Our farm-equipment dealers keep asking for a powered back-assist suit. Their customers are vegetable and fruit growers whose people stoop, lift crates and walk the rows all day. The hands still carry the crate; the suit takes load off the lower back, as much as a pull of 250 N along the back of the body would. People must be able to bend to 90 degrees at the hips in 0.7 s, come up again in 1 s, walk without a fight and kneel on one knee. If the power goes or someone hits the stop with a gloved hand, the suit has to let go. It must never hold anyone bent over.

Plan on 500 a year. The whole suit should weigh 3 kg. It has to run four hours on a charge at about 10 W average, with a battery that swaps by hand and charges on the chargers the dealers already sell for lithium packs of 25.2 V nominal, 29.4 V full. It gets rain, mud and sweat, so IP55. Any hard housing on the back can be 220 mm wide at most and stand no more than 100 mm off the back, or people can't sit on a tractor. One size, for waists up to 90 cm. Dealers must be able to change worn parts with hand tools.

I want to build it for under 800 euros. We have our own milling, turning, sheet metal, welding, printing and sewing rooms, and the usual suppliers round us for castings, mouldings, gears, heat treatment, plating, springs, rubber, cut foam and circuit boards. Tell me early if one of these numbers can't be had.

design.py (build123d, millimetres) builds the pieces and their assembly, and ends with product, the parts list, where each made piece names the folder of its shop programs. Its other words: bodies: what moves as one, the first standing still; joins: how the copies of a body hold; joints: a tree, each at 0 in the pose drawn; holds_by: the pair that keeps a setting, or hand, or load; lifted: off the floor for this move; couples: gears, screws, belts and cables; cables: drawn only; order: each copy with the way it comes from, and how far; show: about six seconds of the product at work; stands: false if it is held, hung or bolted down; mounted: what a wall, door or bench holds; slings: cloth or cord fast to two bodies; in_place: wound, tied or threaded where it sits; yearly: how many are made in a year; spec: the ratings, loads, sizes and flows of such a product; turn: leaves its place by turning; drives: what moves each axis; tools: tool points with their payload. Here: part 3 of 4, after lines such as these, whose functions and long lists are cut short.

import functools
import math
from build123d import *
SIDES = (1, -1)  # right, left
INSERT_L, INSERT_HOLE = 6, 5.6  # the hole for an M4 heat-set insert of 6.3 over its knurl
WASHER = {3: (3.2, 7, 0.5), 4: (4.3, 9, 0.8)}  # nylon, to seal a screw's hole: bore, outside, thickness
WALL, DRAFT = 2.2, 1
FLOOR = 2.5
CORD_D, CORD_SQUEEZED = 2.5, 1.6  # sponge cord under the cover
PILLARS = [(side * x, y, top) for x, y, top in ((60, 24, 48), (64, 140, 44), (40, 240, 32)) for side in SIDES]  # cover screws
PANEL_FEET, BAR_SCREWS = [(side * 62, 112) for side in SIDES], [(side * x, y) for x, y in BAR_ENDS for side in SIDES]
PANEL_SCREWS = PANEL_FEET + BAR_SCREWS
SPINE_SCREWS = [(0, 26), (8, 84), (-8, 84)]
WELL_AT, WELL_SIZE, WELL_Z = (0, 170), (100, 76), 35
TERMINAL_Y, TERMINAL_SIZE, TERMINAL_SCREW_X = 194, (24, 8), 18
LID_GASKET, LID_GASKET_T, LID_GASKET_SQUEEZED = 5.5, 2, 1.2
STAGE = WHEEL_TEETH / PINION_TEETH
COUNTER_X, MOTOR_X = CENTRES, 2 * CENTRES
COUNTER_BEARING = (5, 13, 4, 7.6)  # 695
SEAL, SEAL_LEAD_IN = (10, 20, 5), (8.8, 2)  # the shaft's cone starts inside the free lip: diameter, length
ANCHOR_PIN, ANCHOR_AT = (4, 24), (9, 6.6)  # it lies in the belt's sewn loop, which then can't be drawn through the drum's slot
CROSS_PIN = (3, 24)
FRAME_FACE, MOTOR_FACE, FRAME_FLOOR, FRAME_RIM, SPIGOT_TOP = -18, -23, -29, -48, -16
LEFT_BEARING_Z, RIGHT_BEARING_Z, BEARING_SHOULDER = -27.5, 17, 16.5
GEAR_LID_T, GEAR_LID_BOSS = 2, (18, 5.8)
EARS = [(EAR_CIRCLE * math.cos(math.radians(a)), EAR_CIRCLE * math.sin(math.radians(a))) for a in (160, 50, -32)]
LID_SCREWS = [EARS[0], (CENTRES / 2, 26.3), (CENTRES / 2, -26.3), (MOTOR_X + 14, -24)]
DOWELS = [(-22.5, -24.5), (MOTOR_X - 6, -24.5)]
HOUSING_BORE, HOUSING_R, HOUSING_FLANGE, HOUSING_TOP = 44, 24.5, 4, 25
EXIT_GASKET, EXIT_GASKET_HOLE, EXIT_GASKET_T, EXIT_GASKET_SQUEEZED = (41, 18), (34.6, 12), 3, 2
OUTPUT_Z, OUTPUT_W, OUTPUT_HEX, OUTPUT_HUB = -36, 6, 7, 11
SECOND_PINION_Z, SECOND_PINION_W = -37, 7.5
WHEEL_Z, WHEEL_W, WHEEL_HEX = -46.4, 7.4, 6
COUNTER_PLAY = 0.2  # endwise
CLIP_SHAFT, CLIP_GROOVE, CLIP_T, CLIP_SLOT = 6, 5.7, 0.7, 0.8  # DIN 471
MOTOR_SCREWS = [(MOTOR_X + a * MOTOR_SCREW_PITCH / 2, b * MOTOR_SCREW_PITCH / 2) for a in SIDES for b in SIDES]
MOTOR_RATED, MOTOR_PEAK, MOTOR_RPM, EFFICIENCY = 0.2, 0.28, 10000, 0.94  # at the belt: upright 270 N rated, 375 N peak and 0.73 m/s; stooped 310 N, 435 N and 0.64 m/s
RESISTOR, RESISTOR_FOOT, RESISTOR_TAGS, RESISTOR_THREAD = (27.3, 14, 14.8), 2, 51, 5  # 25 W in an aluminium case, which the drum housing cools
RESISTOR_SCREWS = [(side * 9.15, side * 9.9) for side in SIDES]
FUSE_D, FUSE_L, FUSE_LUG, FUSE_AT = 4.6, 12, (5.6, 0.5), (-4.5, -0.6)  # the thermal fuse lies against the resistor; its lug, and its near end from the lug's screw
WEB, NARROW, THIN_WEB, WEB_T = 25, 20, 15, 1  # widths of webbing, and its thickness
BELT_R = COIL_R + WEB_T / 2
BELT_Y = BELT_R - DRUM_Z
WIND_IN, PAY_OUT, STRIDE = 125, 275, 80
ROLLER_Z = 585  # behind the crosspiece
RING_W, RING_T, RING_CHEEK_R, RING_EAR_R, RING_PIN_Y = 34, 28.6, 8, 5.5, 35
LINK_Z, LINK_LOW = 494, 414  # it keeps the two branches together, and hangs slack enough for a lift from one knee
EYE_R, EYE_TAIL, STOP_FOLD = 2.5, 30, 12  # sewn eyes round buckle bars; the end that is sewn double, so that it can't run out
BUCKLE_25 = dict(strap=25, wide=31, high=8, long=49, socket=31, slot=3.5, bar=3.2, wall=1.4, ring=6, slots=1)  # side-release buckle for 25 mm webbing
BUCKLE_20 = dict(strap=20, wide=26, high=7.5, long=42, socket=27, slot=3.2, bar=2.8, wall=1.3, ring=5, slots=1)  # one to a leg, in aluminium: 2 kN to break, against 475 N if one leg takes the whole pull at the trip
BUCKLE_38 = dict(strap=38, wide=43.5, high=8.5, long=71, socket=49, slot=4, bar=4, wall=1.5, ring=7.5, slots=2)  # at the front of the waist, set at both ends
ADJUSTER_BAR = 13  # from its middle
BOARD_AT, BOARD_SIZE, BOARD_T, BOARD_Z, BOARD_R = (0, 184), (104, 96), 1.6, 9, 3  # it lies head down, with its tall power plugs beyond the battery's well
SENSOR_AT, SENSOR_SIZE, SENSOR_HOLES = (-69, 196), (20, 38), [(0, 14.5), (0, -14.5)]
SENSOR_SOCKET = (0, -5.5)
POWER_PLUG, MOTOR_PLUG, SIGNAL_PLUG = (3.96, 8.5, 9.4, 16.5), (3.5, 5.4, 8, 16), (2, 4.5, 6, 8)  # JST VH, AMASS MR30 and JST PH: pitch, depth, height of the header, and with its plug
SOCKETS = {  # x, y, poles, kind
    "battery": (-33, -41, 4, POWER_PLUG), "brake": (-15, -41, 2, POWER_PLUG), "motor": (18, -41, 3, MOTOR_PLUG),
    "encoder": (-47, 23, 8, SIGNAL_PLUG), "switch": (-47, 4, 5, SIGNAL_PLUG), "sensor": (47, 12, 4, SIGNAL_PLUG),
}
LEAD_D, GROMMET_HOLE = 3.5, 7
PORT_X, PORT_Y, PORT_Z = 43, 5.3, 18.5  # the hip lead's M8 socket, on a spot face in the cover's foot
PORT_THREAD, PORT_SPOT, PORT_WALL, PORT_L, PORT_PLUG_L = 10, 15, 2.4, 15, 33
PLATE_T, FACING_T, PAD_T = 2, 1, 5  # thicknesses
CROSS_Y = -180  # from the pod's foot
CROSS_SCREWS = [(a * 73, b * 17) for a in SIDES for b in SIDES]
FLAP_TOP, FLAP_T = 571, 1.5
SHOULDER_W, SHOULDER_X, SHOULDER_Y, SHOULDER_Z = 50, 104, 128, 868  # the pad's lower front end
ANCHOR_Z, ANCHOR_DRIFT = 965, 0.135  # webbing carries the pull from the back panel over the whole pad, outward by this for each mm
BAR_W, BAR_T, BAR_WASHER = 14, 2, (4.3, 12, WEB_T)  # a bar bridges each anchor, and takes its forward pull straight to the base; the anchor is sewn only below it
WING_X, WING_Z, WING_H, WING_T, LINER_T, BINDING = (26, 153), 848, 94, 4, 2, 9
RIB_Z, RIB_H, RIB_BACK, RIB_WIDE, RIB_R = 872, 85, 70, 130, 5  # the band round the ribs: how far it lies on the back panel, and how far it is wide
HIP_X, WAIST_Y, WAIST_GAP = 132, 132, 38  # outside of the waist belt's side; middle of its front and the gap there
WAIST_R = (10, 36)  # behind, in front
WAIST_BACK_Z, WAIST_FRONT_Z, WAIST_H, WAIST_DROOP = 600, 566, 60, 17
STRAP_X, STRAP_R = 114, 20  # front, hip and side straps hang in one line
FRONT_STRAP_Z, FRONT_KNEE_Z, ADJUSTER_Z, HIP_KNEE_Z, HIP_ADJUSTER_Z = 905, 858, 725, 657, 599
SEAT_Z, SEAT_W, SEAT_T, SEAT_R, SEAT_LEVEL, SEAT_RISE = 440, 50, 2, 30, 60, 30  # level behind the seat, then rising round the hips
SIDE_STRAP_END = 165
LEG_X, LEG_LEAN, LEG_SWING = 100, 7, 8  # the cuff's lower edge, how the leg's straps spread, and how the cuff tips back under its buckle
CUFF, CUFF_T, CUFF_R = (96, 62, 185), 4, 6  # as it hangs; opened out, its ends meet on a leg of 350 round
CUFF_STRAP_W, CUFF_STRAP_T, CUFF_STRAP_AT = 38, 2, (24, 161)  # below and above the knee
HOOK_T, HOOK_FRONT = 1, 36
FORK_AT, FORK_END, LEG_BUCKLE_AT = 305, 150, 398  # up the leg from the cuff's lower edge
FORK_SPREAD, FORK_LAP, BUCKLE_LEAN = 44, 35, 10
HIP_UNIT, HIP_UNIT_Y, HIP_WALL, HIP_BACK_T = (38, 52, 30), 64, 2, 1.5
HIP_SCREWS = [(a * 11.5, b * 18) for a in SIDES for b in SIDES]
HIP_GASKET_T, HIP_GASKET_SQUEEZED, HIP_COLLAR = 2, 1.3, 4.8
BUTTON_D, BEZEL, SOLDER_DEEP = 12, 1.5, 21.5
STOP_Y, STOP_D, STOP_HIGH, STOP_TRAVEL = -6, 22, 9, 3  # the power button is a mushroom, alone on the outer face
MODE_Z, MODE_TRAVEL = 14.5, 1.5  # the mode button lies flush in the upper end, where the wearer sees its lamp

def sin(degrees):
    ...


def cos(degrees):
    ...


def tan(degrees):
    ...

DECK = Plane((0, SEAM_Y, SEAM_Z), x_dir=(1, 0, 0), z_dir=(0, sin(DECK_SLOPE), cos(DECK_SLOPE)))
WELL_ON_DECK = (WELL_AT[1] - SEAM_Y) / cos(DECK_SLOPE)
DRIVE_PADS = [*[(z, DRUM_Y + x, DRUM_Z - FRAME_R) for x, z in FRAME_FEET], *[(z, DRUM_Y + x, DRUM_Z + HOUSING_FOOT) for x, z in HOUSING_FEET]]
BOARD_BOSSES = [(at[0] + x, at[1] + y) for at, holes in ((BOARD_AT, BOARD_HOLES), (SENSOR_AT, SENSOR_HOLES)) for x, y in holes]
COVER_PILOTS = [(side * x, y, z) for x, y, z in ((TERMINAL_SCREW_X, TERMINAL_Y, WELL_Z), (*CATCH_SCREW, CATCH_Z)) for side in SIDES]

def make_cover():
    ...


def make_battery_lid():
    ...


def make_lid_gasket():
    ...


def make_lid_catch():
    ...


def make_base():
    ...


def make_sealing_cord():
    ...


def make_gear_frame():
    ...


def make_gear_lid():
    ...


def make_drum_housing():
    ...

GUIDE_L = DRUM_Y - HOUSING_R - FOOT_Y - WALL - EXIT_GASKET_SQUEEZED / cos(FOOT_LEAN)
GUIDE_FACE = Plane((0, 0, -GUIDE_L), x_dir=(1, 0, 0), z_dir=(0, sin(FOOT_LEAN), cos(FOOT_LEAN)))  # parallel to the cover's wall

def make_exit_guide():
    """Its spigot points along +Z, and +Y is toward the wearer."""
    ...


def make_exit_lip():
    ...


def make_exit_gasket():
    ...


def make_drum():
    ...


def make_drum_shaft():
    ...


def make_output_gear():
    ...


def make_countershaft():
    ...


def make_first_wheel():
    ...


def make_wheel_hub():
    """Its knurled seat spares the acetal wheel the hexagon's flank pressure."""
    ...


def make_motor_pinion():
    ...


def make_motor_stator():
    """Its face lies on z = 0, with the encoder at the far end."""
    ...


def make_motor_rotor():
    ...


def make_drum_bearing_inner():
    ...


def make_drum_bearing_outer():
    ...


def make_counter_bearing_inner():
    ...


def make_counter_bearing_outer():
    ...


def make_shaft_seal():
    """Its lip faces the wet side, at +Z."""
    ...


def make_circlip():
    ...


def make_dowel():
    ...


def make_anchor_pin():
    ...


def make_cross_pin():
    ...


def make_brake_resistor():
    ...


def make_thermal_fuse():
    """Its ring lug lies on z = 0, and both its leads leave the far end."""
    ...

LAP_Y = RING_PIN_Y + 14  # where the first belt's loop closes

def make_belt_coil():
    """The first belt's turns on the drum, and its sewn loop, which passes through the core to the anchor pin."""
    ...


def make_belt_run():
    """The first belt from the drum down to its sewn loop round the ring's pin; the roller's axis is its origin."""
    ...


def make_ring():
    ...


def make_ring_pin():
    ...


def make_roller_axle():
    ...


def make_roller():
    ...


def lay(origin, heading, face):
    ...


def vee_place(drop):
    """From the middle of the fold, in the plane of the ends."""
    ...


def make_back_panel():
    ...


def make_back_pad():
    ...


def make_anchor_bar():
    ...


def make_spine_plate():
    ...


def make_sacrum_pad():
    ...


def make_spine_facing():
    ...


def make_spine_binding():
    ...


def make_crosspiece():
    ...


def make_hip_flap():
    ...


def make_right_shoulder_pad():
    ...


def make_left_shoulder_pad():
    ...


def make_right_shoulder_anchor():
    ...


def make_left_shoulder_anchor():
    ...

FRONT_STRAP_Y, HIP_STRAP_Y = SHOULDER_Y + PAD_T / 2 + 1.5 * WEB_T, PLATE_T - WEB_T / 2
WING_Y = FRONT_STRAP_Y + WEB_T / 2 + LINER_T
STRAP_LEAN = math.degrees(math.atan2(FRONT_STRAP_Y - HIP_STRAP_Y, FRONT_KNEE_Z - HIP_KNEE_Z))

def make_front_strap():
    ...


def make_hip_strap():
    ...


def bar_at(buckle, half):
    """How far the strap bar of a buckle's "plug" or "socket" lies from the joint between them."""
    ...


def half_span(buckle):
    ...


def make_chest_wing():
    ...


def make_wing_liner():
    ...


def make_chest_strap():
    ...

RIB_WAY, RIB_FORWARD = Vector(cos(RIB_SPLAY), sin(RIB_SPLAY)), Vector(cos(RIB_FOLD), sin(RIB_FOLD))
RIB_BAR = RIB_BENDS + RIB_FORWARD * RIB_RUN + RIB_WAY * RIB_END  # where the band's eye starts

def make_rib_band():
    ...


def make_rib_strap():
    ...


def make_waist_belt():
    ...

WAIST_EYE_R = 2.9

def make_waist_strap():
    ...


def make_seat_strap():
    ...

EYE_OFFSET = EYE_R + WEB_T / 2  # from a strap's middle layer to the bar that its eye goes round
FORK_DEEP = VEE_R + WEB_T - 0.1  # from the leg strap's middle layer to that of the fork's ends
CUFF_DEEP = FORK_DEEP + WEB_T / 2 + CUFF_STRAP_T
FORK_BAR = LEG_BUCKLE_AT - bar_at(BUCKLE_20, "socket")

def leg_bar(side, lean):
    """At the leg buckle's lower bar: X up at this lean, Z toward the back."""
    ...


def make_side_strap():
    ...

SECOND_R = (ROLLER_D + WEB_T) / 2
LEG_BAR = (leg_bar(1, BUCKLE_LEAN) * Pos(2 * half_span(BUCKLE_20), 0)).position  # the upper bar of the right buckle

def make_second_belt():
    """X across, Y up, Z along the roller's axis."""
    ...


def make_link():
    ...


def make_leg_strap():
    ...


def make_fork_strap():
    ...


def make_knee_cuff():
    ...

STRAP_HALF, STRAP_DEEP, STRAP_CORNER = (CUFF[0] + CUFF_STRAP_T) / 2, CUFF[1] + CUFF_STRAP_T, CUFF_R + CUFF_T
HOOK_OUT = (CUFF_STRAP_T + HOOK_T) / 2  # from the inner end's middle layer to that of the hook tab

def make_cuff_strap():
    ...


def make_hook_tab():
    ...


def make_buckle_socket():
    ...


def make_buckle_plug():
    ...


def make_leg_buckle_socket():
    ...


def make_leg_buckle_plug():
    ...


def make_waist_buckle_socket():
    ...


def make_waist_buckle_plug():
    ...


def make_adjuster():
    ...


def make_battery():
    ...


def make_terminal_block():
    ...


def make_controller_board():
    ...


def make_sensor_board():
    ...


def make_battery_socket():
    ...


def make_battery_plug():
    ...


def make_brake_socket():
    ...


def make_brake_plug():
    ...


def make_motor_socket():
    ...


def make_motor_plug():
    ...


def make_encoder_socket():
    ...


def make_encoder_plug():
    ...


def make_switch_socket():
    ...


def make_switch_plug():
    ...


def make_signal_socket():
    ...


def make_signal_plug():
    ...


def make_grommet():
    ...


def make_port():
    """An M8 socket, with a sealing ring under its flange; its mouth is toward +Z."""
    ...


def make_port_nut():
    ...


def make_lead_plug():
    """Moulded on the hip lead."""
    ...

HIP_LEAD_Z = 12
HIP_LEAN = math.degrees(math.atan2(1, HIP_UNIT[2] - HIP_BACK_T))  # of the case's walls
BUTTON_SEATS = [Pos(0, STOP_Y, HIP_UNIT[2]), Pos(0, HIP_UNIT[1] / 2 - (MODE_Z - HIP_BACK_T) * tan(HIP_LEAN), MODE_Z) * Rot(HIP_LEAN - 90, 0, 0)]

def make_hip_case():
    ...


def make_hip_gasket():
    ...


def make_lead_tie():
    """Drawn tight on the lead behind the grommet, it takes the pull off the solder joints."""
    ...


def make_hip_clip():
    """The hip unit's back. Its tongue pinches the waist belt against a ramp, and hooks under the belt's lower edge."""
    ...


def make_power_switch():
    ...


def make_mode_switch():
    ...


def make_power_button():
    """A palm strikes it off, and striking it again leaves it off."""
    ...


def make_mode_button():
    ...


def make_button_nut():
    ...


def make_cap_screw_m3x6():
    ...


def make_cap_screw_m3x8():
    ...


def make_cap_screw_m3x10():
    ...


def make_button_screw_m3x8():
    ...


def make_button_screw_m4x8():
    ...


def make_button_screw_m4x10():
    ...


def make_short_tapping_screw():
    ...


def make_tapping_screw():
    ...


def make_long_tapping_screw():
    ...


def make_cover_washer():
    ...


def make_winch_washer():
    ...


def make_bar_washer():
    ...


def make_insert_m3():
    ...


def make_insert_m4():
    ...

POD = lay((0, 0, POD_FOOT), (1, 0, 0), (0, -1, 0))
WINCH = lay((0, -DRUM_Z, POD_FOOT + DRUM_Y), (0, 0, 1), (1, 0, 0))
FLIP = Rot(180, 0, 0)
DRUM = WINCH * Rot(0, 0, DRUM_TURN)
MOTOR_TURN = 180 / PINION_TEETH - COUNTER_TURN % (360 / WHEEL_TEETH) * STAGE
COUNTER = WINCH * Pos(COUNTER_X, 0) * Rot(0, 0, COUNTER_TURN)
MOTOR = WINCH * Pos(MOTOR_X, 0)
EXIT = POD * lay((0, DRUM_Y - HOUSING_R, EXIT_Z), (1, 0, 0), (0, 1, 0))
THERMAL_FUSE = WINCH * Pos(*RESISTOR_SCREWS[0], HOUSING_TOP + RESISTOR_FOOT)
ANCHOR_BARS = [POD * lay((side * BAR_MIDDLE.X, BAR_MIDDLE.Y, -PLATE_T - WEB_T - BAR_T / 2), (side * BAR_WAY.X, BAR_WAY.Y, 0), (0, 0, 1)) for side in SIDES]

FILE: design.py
PORT = POD * Pos(PORT_X, PORT_Y, PORT_Z) * Rot(90, 0, 0)
ROLLER = lay((0, BELT_Y, ROLLER_Z), (1, 0, 0), (0, -1, 0))
RING_PIN = lay((0, BELT_Y, ROLLER_Z + RING_PIN_Y), (0, 0, 1), (1, 0, 0))
CROSSPIECE = POD * Pos(0, CROSS_Y, FACING_T)
BOARD = POD * Pos(*BOARD_AT, BOARD_Z) * Rot(0, 0, 180)
SENSOR = POD * Pos(*SENSOR_AT, BOARD_Z)
SOCKET_AT = {name: BOARD * Pos(x, y, BOARD_T) * Rot(0, 0, 90 if kind is SIGNAL_PLUG else 0) for name, (x, y, _, kind) in SOCKETS.items()}
SIGNAL_AT = [SOCKET_AT["sensor"], SENSOR * Pos(*SENSOR_SOCKET, BOARD_T)]
HIP_UNIT_Z = WAIST_BACK_Z - (HIP_UNIT_Y - PLATE_T - PAD_T - WAIST_R[0]) * tan(WAIST_DROOP)
HIP = lay((HIP_X, HIP_UNIT_Y, HIP_UNIT_Z), (0, cos(WAIST_DROOP), -sin(WAIST_DROOP)), (1, 0, 0))
BUTTONS = [HIP * seat for seat in BUTTON_SEATS]
GROMMET = HIP * Pos(1.4 - HIP_UNIT[0] / 2, 0, HIP_LEAD_Z) * Rot(0, -90, 0)
ADJUSTERS = [lay((side * STRAP_X, HIP_STRAP_Y + (ADJUSTER_Z - HIP_KNEE_Z) * tan(STRAP_LEAN), ADJUSTER_Z), (0, sin(STRAP_LEAN), cos(STRAP_LEAN)), (0, -cos(STRAP_LEAN), sin(STRAP_LEAN))) * Pos(0, 0, EYE_OFFSET) for side in SIDES]
HIP_ADJUSTERS = [lay((side * STRAP_X, HIP_STRAP_Y - EYE_OFFSET, HIP_ADJUSTER_Z), (0, 0, -1), (0, -1, 0)) for side in SIDES]
RIB_ADJUSTERS = [lay((side * RIB_BAR.X, RIB_BAR.Y, RIB_Z), (-side * RIB_WAY.X, -RIB_WAY.Y, 0), (side * RIB_WAY.Y, -RIB_WAY.X, 0)) * Pos(-ADJUSTER_BAR, 0, EYE_OFFSET) for side in SIDES]

def front_buckle(buckle, y, z, radius):
    """The place of a buckle whose bars lie either side of the centre line, and those of its two straps."""
    half = half_span(buckle)
    return lay((half - bar_at(buckle, "plug"), y + WEB_T + radius, z), (1, 0, 0), (0, 1, 0)), [lay((side * half, y + WEB_T / 2, z), (-side, 0, 0), (0, 1, 0)) for side in SIDES]


CHEST_BUCKLE, CHEST_STRAPS = front_buckle(BUCKLE_25, WING_Y + WING_T, WING_Z, EYE_R)
WAIST_BUCKLE, WAIST_STRAPS = front_buckle(BUCKLE_38, WAIST_Y + PAD_T / 2, WAIST_FRONT_Z, WAIST_EYE_R)
LEG_BUCKLES = [leg_bar(side, BUCKLE_LEAN) * Pos(LEG_BUCKLE_AT - FORK_BAR, 0) for side in SIDES]
FORKS = [leg_bar(side, LEG_LEAN) * Rot(0, LEG_SWING, 0) * Pos(0, 0, -EYE_OFFSET) for side in SIDES]
SIDE_SEAM = (FORKS[0] * Pos(SIDE_STRAP_END - FORK_BAR, -FORK_SPREAD, WEB_T - FORK_DEEP)).position  # on the fork's outer arm
SIDE_SWING = math.degrees(math.atan2(HIP_STRAP_Y - SIDE_SEAM.Y, HIP_ADJUSTER_Z - ADJUSTER_BAR - SIDE_SEAM.Z))
HOOK_AT = lay((STRAP_HALF + HOOK_OUT - HOOK_FRONT, 0, STRAP_DEEP + HOOK_OUT), (1, 0, 0), (0, 0, -1))


def on_cuff(fork, along, deep):
    """A place on the cuff, up from its lower edge and in from its back."""
    return fork * lay((along - FORK_BAR, 0, -CUFF_DEEP - deep), (0, 1, 0), (0, 0, -1))


def at(place, x=0, y=0, z=0):
    return list((place * Pos(x, y, z)).position)


def toward(place, x=0, y=0, z=0):
    return list((place * Pos(x, y, z)).position - place.position)


if __name__ == "__main__":
    cap6, cap8, cap10, button3, button4 = make_cap_screw_m3x6(), make_cap_screw_m3x8(), make_cap_screw_m3x10(), make_button_screw_m3x8(), make_button_screw_m4x8()
    short_screw, tapping, long_screw = make_short_tapping_screw(), make_tapping_screw(), make_long_tapping_screw()
    insert3, insert4, dowel, circlip = make_insert_m3(), make_insert_m4(), make_dowel(), make_circlip()
    drum_inner, drum_outer, counter_inner, counter_outer = make_drum_bearing_inner(), make_drum_bearing_outer(), make_counter_bearing_inner(), make_counter_bearing_outer()
    signal_socket, signal_plug, button_nut = make_signal_socket(), make_signal_plug(), make_button_nut()
    anchor_bar, bar_washer, bar_screw, binding = make_anchor_bar(), make_bar_washer(), make_button_screw_m4x10(), make_spine_binding()
    flap, wing, liner, chest_strap, waist_strap, hip_strap, adjuster = make_hip_flap(), make_chest_wing(), make_wing_liner(), make_chest_strap(), make_waist_strap(), make_hip_strap(), make_adjuster()
    side_strap, leg_strap, fork, cuff, cuff_strap, hook_tab = make_side_strap(), make_leg_strap(), make_fork_strap(), make_knee_cuff(), make_cuff_strap(), make_hook_tab()
    leg_socket, leg_plug, rib_strap = make_leg_buckle_socket(), make_leg_buckle_plug(), make_rib_strap()
    drum_seats = [WINCH * Pos(0, 0, z) for z in (LEFT_BEARING_Z, RIGHT_BEARING_Z)]
    counter_seats = [WINCH * Pos(COUNTER_X, 0, z) for z in (FRAME_FLOOR, FRAME_RIM - COUNTER_BEARING[2] - COUNTER_PLAY)]
    cuff_straps = [on_cuff(place, along, -CUFF_STRAP_T / 2) for place in FORKS for along in CUFF_STRAP_AT]
    front_strap, washer3, washer4 = make_front_strap(), make_cover_washer(), make_winch_washer()
    assembly = Compound(children=[
        POD * make_base(),  # Base-1
        POD * make_cover(),  # Cover-1
        POD * make_battery_lid(),  # Battery lid-1
        POD * DECK.location * Pos(0, WELL_ON_DECK, LID_GASKET_T / 2) * make_lid_gasket(),  # Lid gasket-1
        POD * make_lid_catch(),  # Lid catch-1
        POD * Pos(0, 0, FLOOR + CORD_SQUEEZED / 2) * make_sealing_cord(),  # Sealing cord-1
        *[POD * Pos(x, y, top) * FLIP * insert3 for x, y, top in PILLARS],  # Insert M3
        *[POD * Pos(x, y, top - FLOOR) * FLIP * washer3 for x, y, top in PILLARS],  # Cover washer
        *[POD * Pos(x, y, top - FLOOR - WASHER[3][2]) * FLIP * cap8 for x, y, top in PILLARS],  # Cover screw
        *[POD * Pos(x, y) * FLIP * insert4 for x, y in PANEL_SCREWS + SPINE_SCREWS],  # Insert M4
        *[POD * Pos(x, y, -PLATE_T) * FLIP * button4 for x, y in PANEL_FEET + SPINE_SCREWS],  # Harness screw
        *[POD * Pos(x, y, -PLATE_T) * FLIP * bar_washer for x, y in BAR_SCREWS],  # Bar washer
        *[place * anchor_bar for place in ANCHOR_BARS],  # Anchor bar
        *[POD * Pos(x, y, -PLATE_T - WEB_T - BAR_T) * FLIP * bar_screw for x, y in BAR_SCREWS],  # Bar screw
        *[POD * Pos(x, y, top - FLOOR) * FLIP * washer4 for x, y, top in DRIVE_PADS],  # Winch washer
        *[POD * Pos(x, y, top - FLOOR - WASHER[4][2]) * FLIP * button4 for x, y, top in DRIVE_PADS],  # Winch screw
        *[POD * Pos(x, y, z + 2.5) * tapping for x, y, z in COVER_PILOTS],  # Well screw
        WINCH * make_gear_frame(),  # Gear frame-1
        WINCH * make_gear_lid(),  # Gear lid-1
        WINCH * make_drum_housing(),  # Drum housing-1
        EXIT * make_exit_guide(),  # Exit guide-1
        EXIT * make_exit_lip(),  # Exit lip-1
        EXIT * GUIDE_FACE.location * Pos(0, 0, EXIT_GASKET_T / 2 - EXIT_GASKET_SQUEEZED) * make_exit_gasket(),  # Exit gasket-1
        WINCH * Pos(0, 0, HOUSING_TOP) * make_brake_resistor(),  # Brake resistor-1
        THERMAL_FUSE * make_thermal_fuse(),  # Thermal fuse-1
        *[WINCH * Pos(x, y, HOUSING_TOP + RESISTOR_FOOT + lug) * cap6 for (x, y), lug in zip(RESISTOR_SCREWS, (FUSE_LUG[1], 0))],  # Resistor screw
        DRUM * make_drum(),  # Drum-1
        DRUM * make_drum_shaft(),  # Drum shaft-1
        DRUM * Pos(*ANCHOR_AT, -ANCHOR_PIN[1] / 2) * make_anchor_pin(),  # Anchor pin-1
        DRUM * Pos(0, CROSS_PIN[1] / 2) * Rot(90, 0, 0) * make_cross_pin(),  # Cross pin-1
        DRUM * make_output_gear(),  # Output gear-1
        COUNTER * make_countershaft(),  # Countershaft-1
        COUNTER * make_first_wheel(),  # First wheel-1
        COUNTER * make_wheel_hub(),  # Wheel hub-1
        MOTOR * Rot(0, 0, MOTOR_TURN) * make_motor_pinion(),  # Motor pinion-1
        MOTOR * Pos(0, 0, MOTOR_FACE) * make_motor_stator(),  # Motor stator-1
        MOTOR * Pos(0, 0, MOTOR_FACE) * Rot(0, 0, MOTOR_TURN) * make_motor_rotor(),  # Motor rotor-1
        *[place * drum_inner for place in drum_seats],  # Drum bearing inner
        *[place * drum_outer for place in drum_seats],  # Drum bearing outer
        *[place * counter_inner for place in counter_seats],  # Counter bearing inner
        *[place * counter_outer for place in counter_seats],  # Counter bearing outer
        WINCH * Pos(0, 0, SPIGOT_TOP - SEAL[2]) * make_shaft_seal(),  # Shaft seal-1
        WINCH * Pos(0, 0, OUTPUT_Z - CLIP_T) * circlip,  # Circlip-1
        COUNTER * Pos(0, 0, WHEEL_Z - CLIP_T) * circlip,  # Circlip-2
        RING_PIN * Pos(0, 0, -RING_W / 2 - 0.05 - CLIP_T) * Rot(0, 0, -90) * circlip,  # Circlip-3
        *[WINCH * Pos(x, y, FRAME_RIM - GEAR_LID_T) * dowel for x, y in DOWELS],  # Dowel
        *[WINCH * Pos(x, y, FRAME_RIM - GEAR_LID_T) * FLIP * button3 for x, y in LID_SCREWS],  # Gear lid screw
        *[WINCH * Pos(x, y, FRAME_FLOOR) * FLIP * cap10 for x, y in MOTOR_SCREWS],  # Motor screw
        *[WINCH * Pos(x, y, FRAME_FACE + HOUSING_FLANGE) * cap10 for x, y in EARS],  # Housing screw
        DRUM * make_belt_coil(),  # First belt coil-1
        Pos(0, BELT_Y, ROLLER_Z) * make_belt_run(),  # First belt-1
        ROLLER * make_ring(),  # Ring-1
        RING_PIN * make_ring_pin(),  # Ring pin-1
        ROLLER * make_roller_axle(),  # Roller axle-1
        ROLLER * make_roller(),  # Roller-1
        ROLLER * make_second_belt(),  # Second belt-1
        lay((0, BELT_Y + WEB_T + 0.1, LINK_LOW), (0, 0, -1), (0, -1, 0)) * vee_place(LINK_Z - LINK_LOW) * make_link(),  # Link-1
        POD * Pos(*WELL_AT, WELL_Z) * make_battery(),  # Battery-1
        POD * Pos(0, TERMINAL_Y, WELL_Z) * make_terminal_block(),  # Terminal block-1
        BOARD * make_controller_board(),  # Controller board-1
        SENSOR * make_sensor_board(),  # Sensor board-1
        *[POD * Pos(x, y, BOARD_Z + BOARD_T) * short_screw for x, y in BOARD_BOSSES],  # Board screw
        SOCKET_AT["battery"] * make_battery_socket(),  # Battery socket-1
        SOCKET_AT["battery"] * make_battery_plug(),  # Battery plug-1
        SOCKET_AT["brake"] * make_brake_socket(),  # Brake socket-1
        SOCKET_AT["brake"] * make_brake_plug(),  # Brake plug-1
        SOCKET_AT["motor"] * make_motor_socket(),  # Motor socket-1
        SOCKET_AT["motor"] * make_motor_plug(),  # Motor plug-1
        SOCKET_AT["encoder"] * make_encoder_socket(),  # Encoder socket-1
        SOCKET_AT["encoder"] * make_encoder_plug(),  # Encoder plug-1
        SOCKET_AT["switch"] * make_switch_socket(),  # Switch socket-1
        SOCKET_AT["switch"] * make_switch_plug(),  # Switch plug-1
        *[place * signal_socket for place in SIGNAL_AT],  # Signal socket
        *[place * signal_plug for place in SIGNAL_AT],  # Signal plug
        PORT * make_port(),  # Port-1
        PORT * make_port_nut(),  # Port nut-1
        PORT * make_lead_plug(),  # Lead plug-1
        GROMMET * make_grommet(),  # Grommet-1
        HIP * make_hip_case(),  # Hip case-1
        HIP * Pos(0, 0, HIP_BACK_T + HIP_GASKET_T / 2) * make_hip_gasket(),  # Hip gasket-1
        GROMMET * Pos(0, 0, -WALL / 2 - 1.5) * FLIP * make_lead_tie(),  # Lead tie-1
        HIP * make_hip_clip(),  # Hip clip-1
        *[HIP * Pos(x, y) * FLIP * tapping for x, y in HIP_SCREWS],  # Hip screw
        BUTTONS[0] * make_power_switch(),  # Power switch-1
        BUTTONS[0] * make_power_button(),  # Power button-1
        BUTTONS[0] * button_nut,  # Power switch nut-1
        BUTTONS[1] * make_mode_switch(),  # Mode switch-1
        BUTTONS[1] * make_mode_button(),  # Mode button-1
        BUTTONS[1] * Pos(0, 0, -HIP_WALL * tan(HIP_LEAN)) * button_nut,  # Mode switch nut-1
        POD * Pos(0, 0, -PLATE_T / 2) * make_back_panel(),  # Back panel-1
        POD * Pos(0, 0, -PLATE_T - WEB_T - PAD_T / 2) * make_back_pad(),  # Back pad-1
        POD * Pos(0, 0, -PLATE_T / 2) * make_spine_plate(),  # Spine plate-1
        POD * Pos(0, 0, FACING_T / 2) * make_spine_facing(),  # Spine facing-1
        *[POD * lay((0, 0, 1.5 * FACING_T), (side, 0, 0), (0, 0, side)) * binding for side in SIDES],  # Spine binding
        POD * Pos(0, 0, -PLATE_T - PAD_T / 2) * make_sacrum_pad(),  # Sacrum pad-1
        CROSSPIECE * make_crosspiece(),  # Crosspiece-1
        *[CROSSPIECE * Pos(x, y, -FACING_T - PLATE_T) * FLIP * long_screw for x, y in CROSS_SCREWS],  # Crosspiece screw
        *[lay((0, -FLAP_T / 2, FLAP_TOP), (side, 0, 0), (0, -side, 0)) * flap for side in SIDES],  # Hip flap
        lay((SHOULDER_X, SHOULDER_Y, SHOULDER_Z), (0, 0, 1), (0, -1, 0)) * make_right_shoulder_pad(),  # Right shoulder pad-1
        lay((-SHOULDER_X, SHOULDER_Y, SHOULDER_Z), (0, 0, 1), (0, -1, 0)) * make_left_shoulder_pad(),  # Left shoulder pad-1
        lay((0, PLATE_T + WEB_T / 2, ANCHOR_Z), (0, 0, 1), (0, 1, 0)) * make_right_shoulder_anchor(),  # Right shoulder anchor-1
        lay((0, PLATE_T + WEB_T / 2, ANCHOR_Z), (0, 0, 1), (0, 1, 0)) * make_left_shoulder_anchor(),  # Left shoulder anchor-1
        *[lay((side * STRAP_X, FRONT_STRAP_Y, FRONT_STRAP_Z), (0, 0, -1), (0, -1, 0)) * front_strap for side in SIDES],  # Front strap
        *[place * adjuster for place in ADJUSTERS + HIP_ADJUSTERS + RIB_ADJUSTERS],  # Adjuster
        *[place * Pos(-ADJUSTER_BAR, 0, -EYE_OFFSET) * hip_strap for place in HIP_ADJUSTERS],  # Hip strap
        *[lay((0, WING_Y + WING_T / 2, WING_Z), (side, 0, 0), (0, 1, 0)) * wing for side in SIDES],  # Chest wing
        *[lay((0, WING_Y - LINER_T / 2, WING_Z), (side, 0, 0), (0, 1, 0)) * liner for side in SIDES],  # Wing liner
        *[place * chest_strap for place in CHEST_STRAPS],  # Chest strap
        lay((0, PLATE_T + WEB_T / 2, RIB_Z), (1, 0, 0), (0, 1, 0)) * make_rib_band(),  # Rib band-1
        *[place * Pos(-ADJUSTER_BAR, 0, -EYE_OFFSET) * rib_strap for place in RIB_ADJUSTERS],  # Rib strap
        CHEST_BUCKLE * make_buckle_socket(),  # Buckle socket-1
        CHEST_BUCKLE * make_buckle_plug(),  # Buckle plug-1
        lay((0, PLATE_T + PAD_T / 2, WAIST_BACK_Z), (1, 0, 0), (0, 1, 0)) * make_waist_belt(),  # Waist belt-1
        *[place * waist_strap for place in WAIST_STRAPS],  # Waist strap
        WAIST_BUCKLE * make_waist_buckle_socket(),  # Waist buckle socket-1
        WAIST_BUCKLE * make_waist_buckle_plug(),  # Waist buckle plug-1
        lay((0, PLATE_T + PAD_T + SEAT_T / 2, SEAT_Z), (1, 0, 0), (0, 1, 0)) * make_seat_strap(),  # Seat strap-1
        *[place * Pos(ADJUSTER_BAR, 0) * Rot(0, 0, 180) * Rot(0, SIDE_SWING, 0) * Pos(0, 0, -EYE_OFFSET) * side_strap for place in HIP_ADJUSTERS],  # Side strap
        *[place * leg_socket for place in LEG_BUCKLES],  # Leg buckle socket
        *[place * leg_plug for place in LEG_BUCKLES],  # Leg buckle plug
        *[place * leg_strap for place in FORKS],  # Leg strap
        *[place * Pos(FORK_AT - FORK_BAR, 0, -FORK_DEEP) * vee_place(FORK_AT - FORK_END) * fork for place in FORKS],  # Fork strap
        *[on_cuff(place, CUFF[2] / 2, CUFF_T / 2) * cuff for place in FORKS],  # Knee cuff
        *[place * cuff_strap for place in cuff_straps],  # Cuff strap
        *[place * HOOK_AT * hook_tab for place in cuff_straps],  # Hook tab
    ])


# ================================================================ Product

BLUE, BLACK_CLOTH, WEBBING = "#2d6386 plastic", "#17181a fabric", "#101012 fabric"


def made(name, material, finish, **more):
    return {name: {"folder": name.lower().replace(" ", "_"), "material": material, "finish": finish, **more}}


def bought(names, what, material=None, finish=None, grams=None, **more):
    entry = {"bought": what, "material": material, "finish": finish, "grams": grams, **more}
    return {name: {k: v for k, v in entry.items() if v is not None} for name in ([names] if isinstance(names, str) else names)}


def thread(male, d, pitch, start, end):
    return {"male": male, "d": d, "pitch": pitch, "from": [0, 0, start], "to": [0, 0, end]}


def copies(name, count):
    return [f"{name}-{k + 1}" for k in range(count)]


def put(names, way, travel=30):
    return {"put": [names] if isinstance(names, str) else names, "from": list(way), "travel": travel}


def threaded(*names):
    return [{"put": [name], "in_place": "threaded"} for name in names]


def group(name, first, *steps):
    return {"group": name, "steps": [{"put": [first] if isinstance(first, str) else first}, *steps]}


def lead(d, finish, points, start, end):
    """A lead on the pod or harness through these points; it leaves along start and arrives along end."""
    points = [Vector(*p) for p in points]
    ways = [Vector(*start), *[(b - a).normalized() + (c - b).normalized() for a, b, c in zip(points, points[1:], points[2:])], Vector(*end)]
    return {"d": d, "finish": finish, "through": [["pod", list(p), list(way.normalized())] for p, way in zip(points, ways)]}


def in_pod(*points):
    return [at(POD, *p) for p in points]


def plug_top(name, pole=0):
    pitch, *_, top = SOCKETS[name][3]
    return at(SOCKET_AT[name], pole * pitch, 0, top)


def pole_x(name, pole):
    return plug_top(name, pole)[0]


def into_plug(name, pole):
    """A power wire comes out from under the battery's well, and arches into its plug."""
    x, y, top = pole_x(name, pole), BOARD_AT[1] - SOCKETS[name][1], BOARD_Z + BOARD_T + SOCKETS[name][3][3]
    return [*in_pod((x, y - 14, top + 4), (x, y - 7, top + 7), (x, y - 2, top + 5)), plug_top(name, pole)]


def battery_wire(d, colour, pole):
    """Its loop lets the cover be lifted before it is unplugged."""
    start, end, turn = 6 * pole, pole_x("battery", pole), 165
    loop = [((start + end) / 2 - (end - start) / 2 * cos(a), turn - (end - start) / 2 * sin(a), 29) for a in range(0, 181, 45)]
    return lead(d, f"{colour} rubber", [*in_pod((start, TERMINAL_Y - TERMINAL_SIZE[1] / 2, WELL_Z - 4.5), *loop, (end, 200, 29)), *into_plug("battery", pole)], BELOW, FORWARD)


def under_well(name, pole):
    x = pole_x(name, pole)
    return [*in_pod((x, 160, 23), (x, 190, 23), (x, 199, 24)), *into_plug(name, pole)]


RIGHT, LEFT, FORWARD, BACK, ABOVE, BELOW = (1, 0, 0), (-1, 0, 0), (0, 1, 0), (0, -1, 0), (0, 0, 1), (0, 0, -1)
HIP_UP, HIP_FORWARD = toward(HIP, y=1), toward(HIP, x=1)
DRUM_RATIO, ROLLER_RATIO = math.radians(BELT_R), math.radians(SECOND_R)  # mm of belt a degree
BELT_EXIT = at(EXIT, 0, 0, -GUIDE_L)[2]
MOTOR_NAME = "brushless DC motor 42 x 68, 25 V, 10000 rpm, 0.2 N m at 10 A, 14 A peak, 0.134 ohm, with Hall sensors, thermistor and encoder"
BELT_NAME = "polyester webbing 25 x 1, 3 kN, cut to 800, with a sewn loop at each end"
POWER_NAME, MODE_NAME = "panel stop button 12 mm with a 22 mm mushroom head, IP65 with sealing ring, latching, push off and pull on, 2 A", "panel push button 12 mm, IP65 with sealing ring, momentary, flush, 2 A, with a green ring lamp for 12 to 24 V"
PORT_NAME = "M8 panel socket, 5 poles, IP67 with sealing ring, with 300 mm lead"
BUTTON_THREAD, NUT_THREAD = [thread(True, BUTTON_D, 0.75, 0, -12)], [thread(False, BUTTON_D, 0.75, -HIP_WALL, -HIP_WALL - 3)]
PLUGS = ("Battery", "Brake", "Motor", "Encoder", "Switch", "Signal")
FUSE_LEADS = [at(THERMAL_FUSE, FUSE_AT[0] - FUSE_L, FUSE_AT[1], FUSE_D / 2 + 0.1 + side * 0.9) for side in SIDES]
LEGS = [("right leg", 1, 1), ("left leg", -1, 2)]  # body, side, copy
LEG_ENDS = [(side * (LEG_BAR.X + BUCKLE_20["wide"] / 2 - 1), LEG_BAR.Y, LEG_BAR.Z) for side in SIDES]
LEG_HANG = [(x, y + EYE_R, z + 5) for x, y, z in LEG_ENDS]

product = {
    "name": "Belt-winding back assist suit",
    "yearly": 500,
    "stands": False,
    "mounted": ["Right shoulder pad-1", "Left shoulder pad-1"],  # it hangs from the wearer's shoulders
    "pieces": {
        **made("Base", "PA6-GF30", BLUE),
        **made("Cover", "PC-ABS", BLUE),  # cover and lid in a UV-stabilised grade
        **made("Battery lid", "PC-ABS", BLUE),
        **made("Lid gasket", "foam", "black foam"),
        **made("Lid catch", "PA12", "black plastic"),
        **made("Gear frame", "aluminium 6061-T6", "aluminium"),
        **made("Gear lid", "aluminium 6061-T6", "aluminium"),
        **made("Drum housing", "aluminium 6061-T6", "aluminium"),
        **made("Exit guide", "acetal (POM)", "black plastic"),
        **made("Exit gasket", "foam", "black foam"),
        **made("Drum", "aluminium 6061-T6", "anodised aluminium"),
        **made("Drum shaft", "stainless steel 420", "stainless steel"),  # from quenched and tempered bar
        **made("Output gear", "alloy steel 42CrMo4", "steel"),
        **made("Countershaft", "case-hardening steel 16MnCr5", "steel"),
        **made("First wheel", "acetal (POM)", "white plastic"),
        **made("Wheel hub", "brass C360", "brass"),
        **made("Motor pinion", "alloy steel 42CrMo4", "steel"),
        **made("Ring", "aluminium 7075-T6", "black anodised aluminium"),
        **made("Ring pin", "stainless steel 303", "stainless steel"),
        **made("Roller axle", "stainless steel 303", "stainless steel"),
        **made("Roller", "acetal (POM)", "black plastic"),
        **made("Controller board", "FR4", "green"),
        **made("Sensor board", "FR4", "green"),
        **made("Hip case", "PA12", "#6d737a plastic"),
        **made("Hip clip", "PA12", "#6d737a plastic", flexible=True),
        **made("Hip gasket", "foam", "black foam"),
        **made("Back panel", "PP", "black plastic"),
        **made("Spine plate", "PP", "black plastic"),
        **made("Spine facing", "fabric", "#2c2e31 fabric"),
        **made("Crosspiece", "PA6-GF30", "#35373a plastic"),
        **made("Wing liner", "fabric", "#a4a5a6 fabric"),
        **made("Hip flap", "fabric", "#1f2123 fabric"),
        **{k: v for name in ("Back pad", "Right shoulder pad", "Left shoulder pad", "Chest wing", "Rib band", "Waist belt", "Seat strap", "Knee cuff") for k, v in made(name, "fabric", BLACK_CLOTH).items()},
        **{k: v for name in ("Link", "Right shoulder anchor", "Left shoulder anchor", "Front strap", "Hip strap", "Chest strap", "Rib strap", "Waist strap", "Side strap", "Leg strap", "Fork strap", "Cuff strap") for k, v in made(name, "fabric", WEBBING).items()},
        **made("Exit lip", "acetal (POM)", "black plastic"),
        **made("Anchor bar", "stainless steel 304", "stainless steel"),
        **made("Sacrum pad", "fabric", BLACK_CLOTH),
        **made("Spine binding", "fabric", WEBBING),
        **bought("First belt coil", BELT_NAME, "polyester webbing", WEBBING, 9),
        **bought("First belt", BELT_NAME, "polyester webbing", WEBBING, 6),
        **bought("Second belt", "polyester webbing 20 x 1, 2.5 kN, cut to 600, with both ends sewn double", "fabric", WEBBING, 9),
        **bought("Hook tab", "sew-on hook tape 38 mm, cut to 80", "fabric", WEBBING, 1),
        **bought("Motor stator", MOTOR_NAME, "steel", "black paint", 355, threads=[{"male": False, "d": 3, "pitch": 0.5, "from": [x - MOTOR_X, y, 0], "to": [x - MOTOR_X, y, 6]} for x, y in MOTOR_SCREWS]),
        **bought("Motor rotor", MOTOR_NAME, "steel", "bright steel", 95),
        **bought(["Drum bearing inner", "Drum bearing outer"], "BEARING 698"),  # stainless, with rubber seals, as one stands in the wet cup
        **bought(["Counter bearing inner", "Counter bearing outer"], "BEARING 695"),
        **bought("Shaft seal", "rotary shaft seal 10 x 20 x 5, type A, nbr", "rubber NBR", "black rubber", 3),
        **bought("Sealing cord", "closed-cell EPDM sponge cord 2.5 mm, spliced to a ring", "foam", "black foam", 2),
        **bought("Circlip", "shaft circlip DIN 471 6 x 0.7, stainless", "stainless spring steel 301", "stainless steel", 0.1, flexible=True),
        **bought("Cross pin", "slotted spring pin ISO 8752 3 x 24, stainless", "stainless spring steel 301", "stainless steel", 0.8, flexible=True),
        **bought("Anchor pin", "ISO2338 4x24", finish="stainless steel"),
        **bought("Dowel", "ISO2338 3x8"),
        **bought("Insert M3", "INSERT M3x6"),
        **bought("Insert M4", "knurled heat-set insert M4 x 6, brass, 6.3 outside, for a 5.6 hole", "brass", "brass", 0.8, threads=[thread(False, 4, 0.7, 0, -INSERT_L)]),
        **bought("Cover washer", "NYLON M3"),
        **bought("Winch washer", "NYLON M4"),
        **bought("Cover screw", "ISO4762 M3x8 with locking patch", finish="stainless steel"),
        **bought("Resistor screw", "ISO4762 M3x6 with locking patch", finish="stainless steel"),
        **bought(["Motor screw", "Housing screw"], "ISO4762 M3x10 with locking patch", finish="stainless steel"),
        **bought("Gear lid screw", "ISO7380 M3x8 with locking patch", finish="stainless steel"),
        **bought(["Harness screw", "Winch screw"], "ISO7380 M4x8 with locking patch", finish="stainless steel"),
        **bought("Bar screw", "ISO7380 M4x10 with locking patch", finish="stainless steel"),
        **bought("Bar washer", "large washer ISO 7093 M4, 4.3 x 12 x 1, stainless", "stainless steel 304", "stainless steel", 0.8),
        **bought("Board screw", "TAPPING 2.9x8", finish="stainless steel"),
        **bought(["Well screw", "Hip screw"], "TAPPING 2.9x9.5", finish="stainless steel"),
        **bought("Crosspiece screw", "TAPPING 2.9x13", finish="stainless steel"),

        **bought("Battery", "lithium-ion battery pack 25.2 V 1.8 Ah, 20 A, with protection board and thermistor", "ABS", "#26282b plastic", 330),
        **bought("Terminal block", "sealed blade terminal block for the battery pack, 20 A", "PA6", "black plastic", 9),
        **bought("Brake resistor", "wirewound resistor 5.6 ohm in an aluminium case, 25 W, 250 W for 1 s", "aluminium", "gold anodised aluminium", 14),
        **bought("Thermal fuse", "thermal fuse 104 C, 10 A, insulated, in an M3 ring lug, with leads", "copper", "nickel", 1.5),
        **bought(["Battery socket", "Battery plug"], "JST VH connector, 4 poles, 10 A", "PA6", "white plastic", 1.8),
        **bought(["Brake socket", "Brake plug"], "JST VH connector, 2 poles, 10 A", "PA6", "white plastic", 1),
        **bought(["Motor socket", "Motor plug"], "AMASS MR30 connector, upright, 3 poles, 15 A, 30 A peak", "PA6", "yellow plastic", 1.4),
        **bought(["Encoder socket", "Encoder plug"], "JST PH connector, 8 poles", "PA6", "white plastic", 0.6),
        **bought(["Switch socket", "Switch plug"], "JST PH connector, 5 poles", "PA6", "white plastic", 0.4),
        **bought(["Signal socket", "Signal plug"], "JST PH connector, 4 poles", "PA6", "white plastic", 0.3),
        **bought("Grommet", "sealing grommet for a 7 mm hole, 3.5 mm cable", "rubber EPDM", "black rubber", 0.4),
        **bought("Lead tie", "cable tie 2.5 x 100, cut short", "PA6", "black plastic", 0.1),
        **bought("Port", PORT_NAME, "nickel brass", "nickel", 5, threads=[thread(True, PORT_THREAD, 0.75, 0, 3 - PORT_L), thread(False, 8, 1, 3, -4)]),
        **bought("Port nut", PORT_NAME, "nickel brass", "nickel", 1, threads=[thread(False, PORT_THREAD, 0.75, -PORT_WALL - 0.15, -PORT_WALL - 2.65)]),
        **bought("Lead plug", "moulded M8 plug, 5 poles, IP67, on a 3.5 mm lead", "TPU", "black plastic", 6, threads=[thread(True, 8, 1, 3, -4)]),
        **bought("Power switch", POWER_NAME, "stainless steel 304", "stainless steel", 5, threads=BUTTON_THREAD),
        **bought("Power button", POWER_NAME, "PA6", "#9aa0a6 plastic", 2),
        **bought("Power switch nut", POWER_NAME, "nickel brass", "nickel", 1.1, threads=NUT_THREAD),
        **bought("Mode switch", MODE_NAME, "stainless steel 304", "stainless steel", 5, threads=BUTTON_THREAD),
        **bought("Mode button", MODE_NAME, "stainless steel 304", "stainless steel", 0.8),
        **bought("Mode switch nut", MODE_NAME, "nickel brass", "nickel", 1.1, threads=NUT_THREAD),
        **bought(["Buckle socket", "Buckle plug"], "side-release buckle for 25 mm webbing, a two-part snap fastener, acetal, black", "pom", "black plastic", 3),
        **bought(["Leg buckle socket", "Leg buckle plug"], "load-rated metal side-release buckle for 20 mm webbing, a two-part snap fastener, aluminium, black, 600 N steady, 2 kN to break", "aluminium 7075-T6", "black paint", 6),
        **bought(["Waist buckle socket", "Waist buckle plug"], "dual-adjust side-release buckle for 38 mm webbing, a two-part snap fastener, acetal, black", "pom", "black plastic", 6),
        **bought("Adjuster", "ladder-lock strap adjuster 20 mm, acetal, black", "pom", "#303235 plastic", 2),
    },
    "bodies": {
        "pod": ["Base-1"],
        "drum": ["Drum-1", "Drum shaft-1", "Anchor pin-1", "Cross pin-1", "Output gear-1", "Circlip-1", "First belt coil-1", *copies("Drum bearing inner", 2)],
        "countershaft": ["Countershaft-1", "First wheel-1", "Wheel hub-1", "Circlip-2", *copies("Counter bearing inner", 2)],
        "rotor": ["Motor rotor-1", "Motor pinion-1"],
        "ring": ["Ring-1", "Ring pin-1", "Roller axle-1", "Circlip-3", "First belt-1", "Second belt-1", "Link-1"],
        "roller": ["Roller-1"],
        "power button": ["Power button-1"],
        "mode button": ["Mode button-1"],
        **{leg: [*[f"{name}-{n}" for name in ("Knee cuff", "Fork strap", "Leg strap", "Leg buckle socket", "Leg buckle plug")], *[f"{name}-{k}" for name in ("Cuff strap", "Hook tab") for k in (2 * n - 1, 2 * n)]] for leg, _, n in LEGS},
    },
    "joins": [
        # The inserts are knurled and set in hot
        *[[name, "Cover-1", "press"] for name in copies("Insert M3", len(PILLARS))],
        *[[name, "Base-1", "press"] for name in copies("Insert M4", len(PANEL_SCREWS + SPINE_SCREWS))],
        ["Lid gasket-1", "Cover-1", "glue"],
        ["Battery lid-1", "Lid catch-1", "snap"],
        *[[name, "Gear frame-1", "press"] for name in ("Drum bearing outer-1", "Shaft seal-1", *copies("Dowel", 2))],
        ["Counter bearing outer-2", "Gear lid-1", "press"],
        *[[name, "Drum shaft-1", "press"] for name in (*copies("Drum bearing inner", 2), "Cross pin-1")],
        ["Counter bearing inner-1", "Countershaft-1", "press"],
        ["Wheel hub-1", "First wheel-1", "press"],
        ["Cross pin-1", "Drum-1", "press"],
        ["Motor pinion-1", "Motor rotor-1", "glue"],  # the flat carries the torque
        ["Drum housing-1", "Gear frame-1", "glue"],  # screwed, with flange sealant on the face between wet and dry
        ["Exit guide-1", "Drum housing-1", "press"],  # bedded in silicone; the cover's wall keeps it from coming out
        ["Exit lip-1", "Cover-1", "press"],
        ["Exit gasket-1", "Cover-1", "glue"],
        ["First belt coil-1", "Drum-1", "linked"],
        ["First belt-1", "Exit guide-1", "linked"],  # it runs freely through the guide's closed slot
        ["First belt-1", "Ring pin-1", "linked"],  # the pin passes through its sewn loop
        ["Roller axle-1", "Ring-1", "press"],
        *[[f"{kind} socket-1", "Controller board-1", "solder"] for kind in PLUGS],
        ["Signal socket-2", "Sensor board-1", "solder"],
        ["Hip clip-1", "Waist belt-1", "clamp"],
        *[[name, under, "sew"] for name in ("Rib band-1", "Right shoulder anchor-1", "Left shoulder anchor-1") for under in ("Back panel-1", "Back pad-1")],
        *[[name, "Spine plate-1", "sew"] for name in ("Spine facing-1", "Waist belt-1", "Sacrum pad-1", *copies("Hip flap", 2))],
        *[[name, "Spine facing-1", "sew"] for name in copies("Spine binding", 2)],
        *[["Seat strap-1", name, "sew"] for name in ("Waist belt-1", "Sacrum pad-1")],
        ["Link-1", "Second belt-1", "sew"],  # at both ends
        # The leg straps' sewn eyes and the second belt's ends, which friction holds and lets be set, pass round the metal buckles' bars
        *[[strap, f"Leg buckle {half}-{n}", "linked"] for _, _, n in LEGS for strap, half in (("Second belt-1", "plug"), (f"Leg strap-{n}", "socket"))],
        ["Chest strap-1", "Buckle plug-1", "sew"],
        ["Chest strap-2", "Buckle socket-1", "sew"],
        ["Waist strap-1", "Waist buckle plug-1", "sew"],
        ["Waist strap-2", "Waist buckle socket-1", "sew"],
        *[
            [*pair, "sew"]
            for hand, n in (("Right", 1), ("Left", 2))
            for pair in (
                (f"{hand} shoulder anchor-1", f"{hand} shoulder pad-1"),
                (f"Front strap-{n}", f"{hand} shoulder anchor-1"),
                (f"Front strap-{n}", f"Adjuster-{n}"),
                (f"Hip strap-{n}", f"Adjuster-{n}"),
                (f"Hip strap-{n}", "Waist belt-1"),
                (f"Wing liner-{n}", f"Front strap-{n}"),
                (f"Wing liner-{n}", f"Chest wing-{n}"),
                (f"Chest strap-{n}", f"Chest wing-{n}"),
                (f"Rib strap-{n}", f"Chest wing-{n}"),
                (f"Rib strap-{n}", f"Adjuster-{n + 4}"),
                ("Rib band-1", f"Adjuster-{n + 4}"),
                (f"Waist strap-{n}", "Waist belt-1"),
                (f"Hip strap-{n}", f"Adjuster-{n + 2}"),
                (f"Side strap-{n}", f"Adjuster-{n + 2}"),
                (f"Side strap-{n}", f"Fork strap-{n}"),
                (f"Leg strap-{n}", f"Fork strap-{n}"),
                (f"Fork strap-{n}", f"Cuff strap-{2 * n}"),
                *[(f"Cuff strap-{k}", other) for k in (2 * n - 1, 2 * n) for other in (f"Knee cuff-{n}", f"Hook tab-{k}")],
            )
        ],
    ],
    # It counts from where it has taken up the slack, with a pull of 10 N, at each start; the ring, which can't pass the exit lip, is the last stop.
    "joints": [
        {"name": "drum", "type": "hinge", "on": "pod", "moves": "drum", "at": at(WINCH), "axis": RIGHT, "range": [-round(PAY_OUT / DRUM_RATIO), round(WIND_IN / DRUM_RATIO)], "lifted": True},
        {"name": "countershaft", "type": "hinge", "on": "pod", "moves": "countershaft", "at": at(COUNTER, z=SECOND_PINION_Z), "axis": RIGHT},
        {"name": "motor", "type": "hinge", "on": "pod", "moves": "rotor", "at": at(MOTOR), "axis": RIGHT},
        {"name": "first belt", "type": "cord", "on": "pod", "moves": "ring", "at": [0, BELT_Y, BELT_EXIT], "axis": BELOW, "range": [-WIND_IN - 1, PAY_OUT + 1]},
        {"name": "equaliser", "type": "hinge", "on": "ring", "moves": "roller", "at": at(ROLLER), "axis": FORWARD, "range": [-round(STRIDE / ROLLER_RATIO), round(STRIDE / ROLLER_RATIO)], "holds_by": "load"},
        *[{"name": leg, "type": "cord", "on": "ring", "moves": leg, "at": hang, "axis": BELOW, "range": [-STRIDE - 1, STRIDE + 1]} for (leg, _, _), hang in zip(LEGS, LEG_HANG)],
        *[{"name": name, "type": "slide", "on": "pod", "moves": name, "at": at(place, z=BEZEL), "axis": toward(place, z=-1), "range": [0, travel]} for name, place, travel in zip(("power button", "mode button"), BUTTONS, (STOP_TRAVEL, MODE_TRAVEL))],
    ],
    "couples": [
        {"follows": "countershaft", "drive": "drum", "ratio": -STAGE, "between": ["Countershaft-1", "Output gear-1"]},
        {"follows": "motor", "drive": "countershaft", "ratio": -STAGE, "between": ["Motor pinion-1", "First wheel-1"]},
        {"follows": "first belt", "drive": "drum", "ratio": -DRUM_RATIO, "drum": "First belt coil-1"},  # the coil's radius really runs from 17 to 20.5
        *[{"follows": leg, "drive": "equaliser", "ratio": side * ROLLER_RATIO, "drum": "Roller-1"} for leg, side, _ in LEGS],
    ],
    "drives": [{"joint": "drum", "by": ["Motor stator-1", "Motor rotor-1"], "rated": round(MOTOR_RATED * STAGE**2 * EFFICIENCY, 1), "peak": round(MOTOR_PEAK * STAGE**2 * EFFICIENCY, 1), "speed": round(6 * MOTOR_RPM / STAGE**2), "brake": False}],
    "tools": [{"on": "Ring-1", "at": at(ROLLER), "payload_kg": 25}],  # the belt's full pull of 250 N; the wearer's hands carry the load
    "slings": [["First belt-1", "pod", "ring"], ["Second belt-1", "right leg", "left leg"], *[[f"Side strap-{n}", "pod", leg] for leg, _, n in LEGS]],
    # Rails: battery 25.2 V (21 to 29.4), 9.5 A peak, through the terminal block, two 0.75 mm2 wires and a 10 A fuse to the bridge; two more wires bring the pack's thermistor to an analogue input.
    # 12 V, 0.2 A for gate drivers and relays; 5 V, 0.1 A for encoder, Hall sensors, trip and buzzer; 3.3 V, 0.1 A for controller and inertial sensor.
    # Motor: three-phase bridge, with a relay in two phases, three 1 mm2 wires, 14 A peak. It gives 31 V for each m/s of belt, so even on an empty pack
    # it follows a stoop up to 0.72 m/s (a quick one peaks at 0.62), and winds in at 0.58 m/s with 250 N (a lift of 1 s asks 0.43).
    # Trip: at 15.4 A either way (415 N on the belt upright, 475 N stooped) comparators clear a latch, which shuts the bridge and drops the relays, so that the belt runs free.
    # The firmware can only read the latch: nothing but switching off and on sets it again.
    # Brake resistor: two 0.5 mm2 wires, through its thermal fuse, the chopper, and a second transistor that the stop turns off. It takes 154 W at 29.4 V;
    # a stoop gives 146 W at most for 0.7 s, when the battery is full or hot.
    # Encoder, Hall sensors and thermistor: timer and analogue inputs, eight-core lead. Inertial sensor: I2C, four wires, pin 1 to pin 1: 3.3 V red, ground black, SCL white, SDA grey.
    # Hip unit, five-core lead: the mode button goes to an input, and its lamp shows mode and charge; the power button is the stop, as it carries the whole control supply:
    # struck in, the bridge opens and the relays drop, so the belt runs free at any speed, until it is pulled out again.
    # There is no brake and no fan: current holds a posture, with 12 W at 250 N, and the controller sounds its buzzer and lowers it when motor or pack reads hot.
    "cables": [
        {"d": WEB_T, "finish": WEBBING, "through": [["pod", [0, BELT_Y, BELT_EXIT], BELOW], ["ring", [0, BELT_Y, ROLLER_Z + LAP_Y + 10], BELOW]]},
        *[{"d": WEB_T, "finish": WEBBING, "through": [["ring", hang, BELOW], [leg, end, BELOW]]} for (leg, _, _), hang, end in zip(LEGS, LEG_HANG, LEG_ENDS)],
        *[battery_wire(*wire) for wire in ((2, "red", -1.5), (2, "black", -0.5), (1.2, "grey", 0.5), (1.2, "white", 1.5))],
        *[lead(2.2, f"{colour} rubber", [*in_pod((-8 - 4 * pole, 125.2, 28), (-10 - 4 * pole, 138, 27)), *under_well("motor", pole)], ABOVE, FORWARD) for colour, pole in (("red", -1), ("white", 0), ("black", 1))],
        lead(1.6, "blue rubber", [at(WINCH, RESISTOR_TAGS / 2 - 1, -1, HOUSING_TOP + RESISTOR[2] / 2), *in_pod((32, 71, 22), (30, 85, 11), (24, 105, 9), (18, 124, 13), (14, 140, 20)), *under_well("brake", 0.5)], FORWARD, FORWARD),
        lead(1.6, "blue rubber", [FUSE_LEADS[1], *in_pod((29.5, 27, 45), (31.8, 21, 42)), at(WINCH, 1 - RESISTOR_TAGS / 2, 1, HOUSING_TOP + RESISTOR[2] / 2)], BELOW, FORWARD),
        lead(1.6, "blue rubber", [FUSE_LEADS[0], *in_pod((33, 29.5, 45.5), (40, 27, 45), (46, 33, 41), (47, 45, 33), (44, 60, 26), (36, 84, 12), (28, 105, 9), (22, 124, 13), (18, 140, 20)), *under_well("brake", -0.5)], BELOW, FORWARD),
        lead(3, "grey rubber", [*in_pod((52, 121, 26), (49, 137, 28), (47, 150, 29), (47, 157.8, 26.2)), plug_top("encoder")], ABOVE, FORWARD),
        *[lead(1.2, f"{colour} rubber", [plug_top("sensor", pole), *in_pod((-58 + pole, 181 - pole, 28.5 - 2.2 * pole)), at(SIGNAL_AT[1], pole * SIGNAL_PLUG[0], 0, SIGNAL_PLUG[3])], BACK, FORWARD) for colour, pole in (("red", -1.5), ("black", -0.5), ("white", 0.5), ("grey", 1.5))],
        lead(3, "grey rubber", [at(PORT, z=-PORT_L), *in_pod((47, 40, 16), (54, 62, 15), (57, 77, 30), (59, 61, 46), (62, 45, 29), (64, 62, 12), (66, 100, 13), (75, 140, 14), (72, 167, 23), (59, 180, 29), (50.3, 180, 26.2)), plug_top("switch")], ABOVE, FORWARD),  # with a loop for lifting the cover
        lead(LEAD_D, "black rubber", [at(PORT, z=PORT_PLUG_L), (48, -17, 725), (60, -14, 690), (74, -12, 655), (89, -11, 625), (94, -11, 592), (102, -12, 563), (122, -14, 555), (139, -8, 572), (144, 9, 594), *[at(GROMMET, z=z) for z in (16, 0, -8)]], BELOW, HIP_FORWARD),
        *[lead(1.2, f"{colour} rubber", [at(GROMMET, 0, -0.8, -8), at(BUTTONS[0], x, 1.1, -SOLDER_DEEP)], HIP_FORWARD, toward(HIP, y=-1)) for x, colour in ((-2.5, "red"), (2.5, "white"))],  # its cores go on to the switches
        *[lead(1.2, f"{colour} rubber", [at(GROMMET, 0, 0.8, -8), at(BUTTONS[1], x, 1.1, -SOLDER_DEEP)], HIP_FORWARD, toward(BUTTONS[1], y=-1)) for x, colour in ((-2.5, "grey"), (2.5, "black"))],
        lead(1, "green rubber", [at(GROMMET, 0, 0, -8), at(BUTTONS[1], -1.1, 2.5, -SOLDER_DEEP)], HIP_FORWARD, toward(HIP, 2, 1)),  # and to the lamp,
        lead(1, "white rubber", [at(BUTTONS[0], 2.75, 0, -SOLDER_DEEP), at(HIP, 8, -1, 12), at(BUTTONS[1], 1.1, -2.5, -SOLDER_DEEP)], toward(HIP, 1, 0.5), toward(HIP, -2, 1)),  # which the power button feeds
        lead(5, WEBBING, [(-38, 30, 1078), (-22, 16, 1052), (0, 12, 1044), (22, 16, 1052), (38, 30, 1078)], (0.3, -0.5, -0.8), (0.3, 0.5, 0.8)),  # hanging loop between the shoulder pads
    ],
    # The first belt goes in, and is changed, through the hatch of the finished winch: its loop is pushed through the drum, which is then turned to take the pin.
    # It is wound on, led through guide and exit lip, and pinned to the ring. The plugs go in with their leads just before the cover
    # Both gear stages get 5 g of synthetic gear grease that suits acetal before the gear lid goes on, and the seal's lip a smear of it.
    "order": [
        group("drum", "Drum shaft-1", put("Drum-1", RIGHT, 45), put("Cross pin-1", toward(DRUM, y=1)), put(["Drum bearing inner-2", "Drum bearing outer-2"], RIGHT)),
        group("housing", "Drum housing-1", put("Brake resistor-1", RIGHT), put("Thermal fuse-1", RIGHT), put(copies("Resistor screw", 2), RIGHT)),
        group("motor", ["Motor stator-1", "Motor rotor-1"], put("Motor pinion-1", LEFT)),
        group("counter", "Countershaft-1", put(["Counter bearing inner-1", "Counter bearing outer-1"], RIGHT)),
        group("wheel", "First wheel-1", put("Wheel hub-1", RIGHT)),
        group("gear lid", "Gear lid-1", put(["Counter bearing inner-2", "Counter bearing outer-2"], RIGHT)),
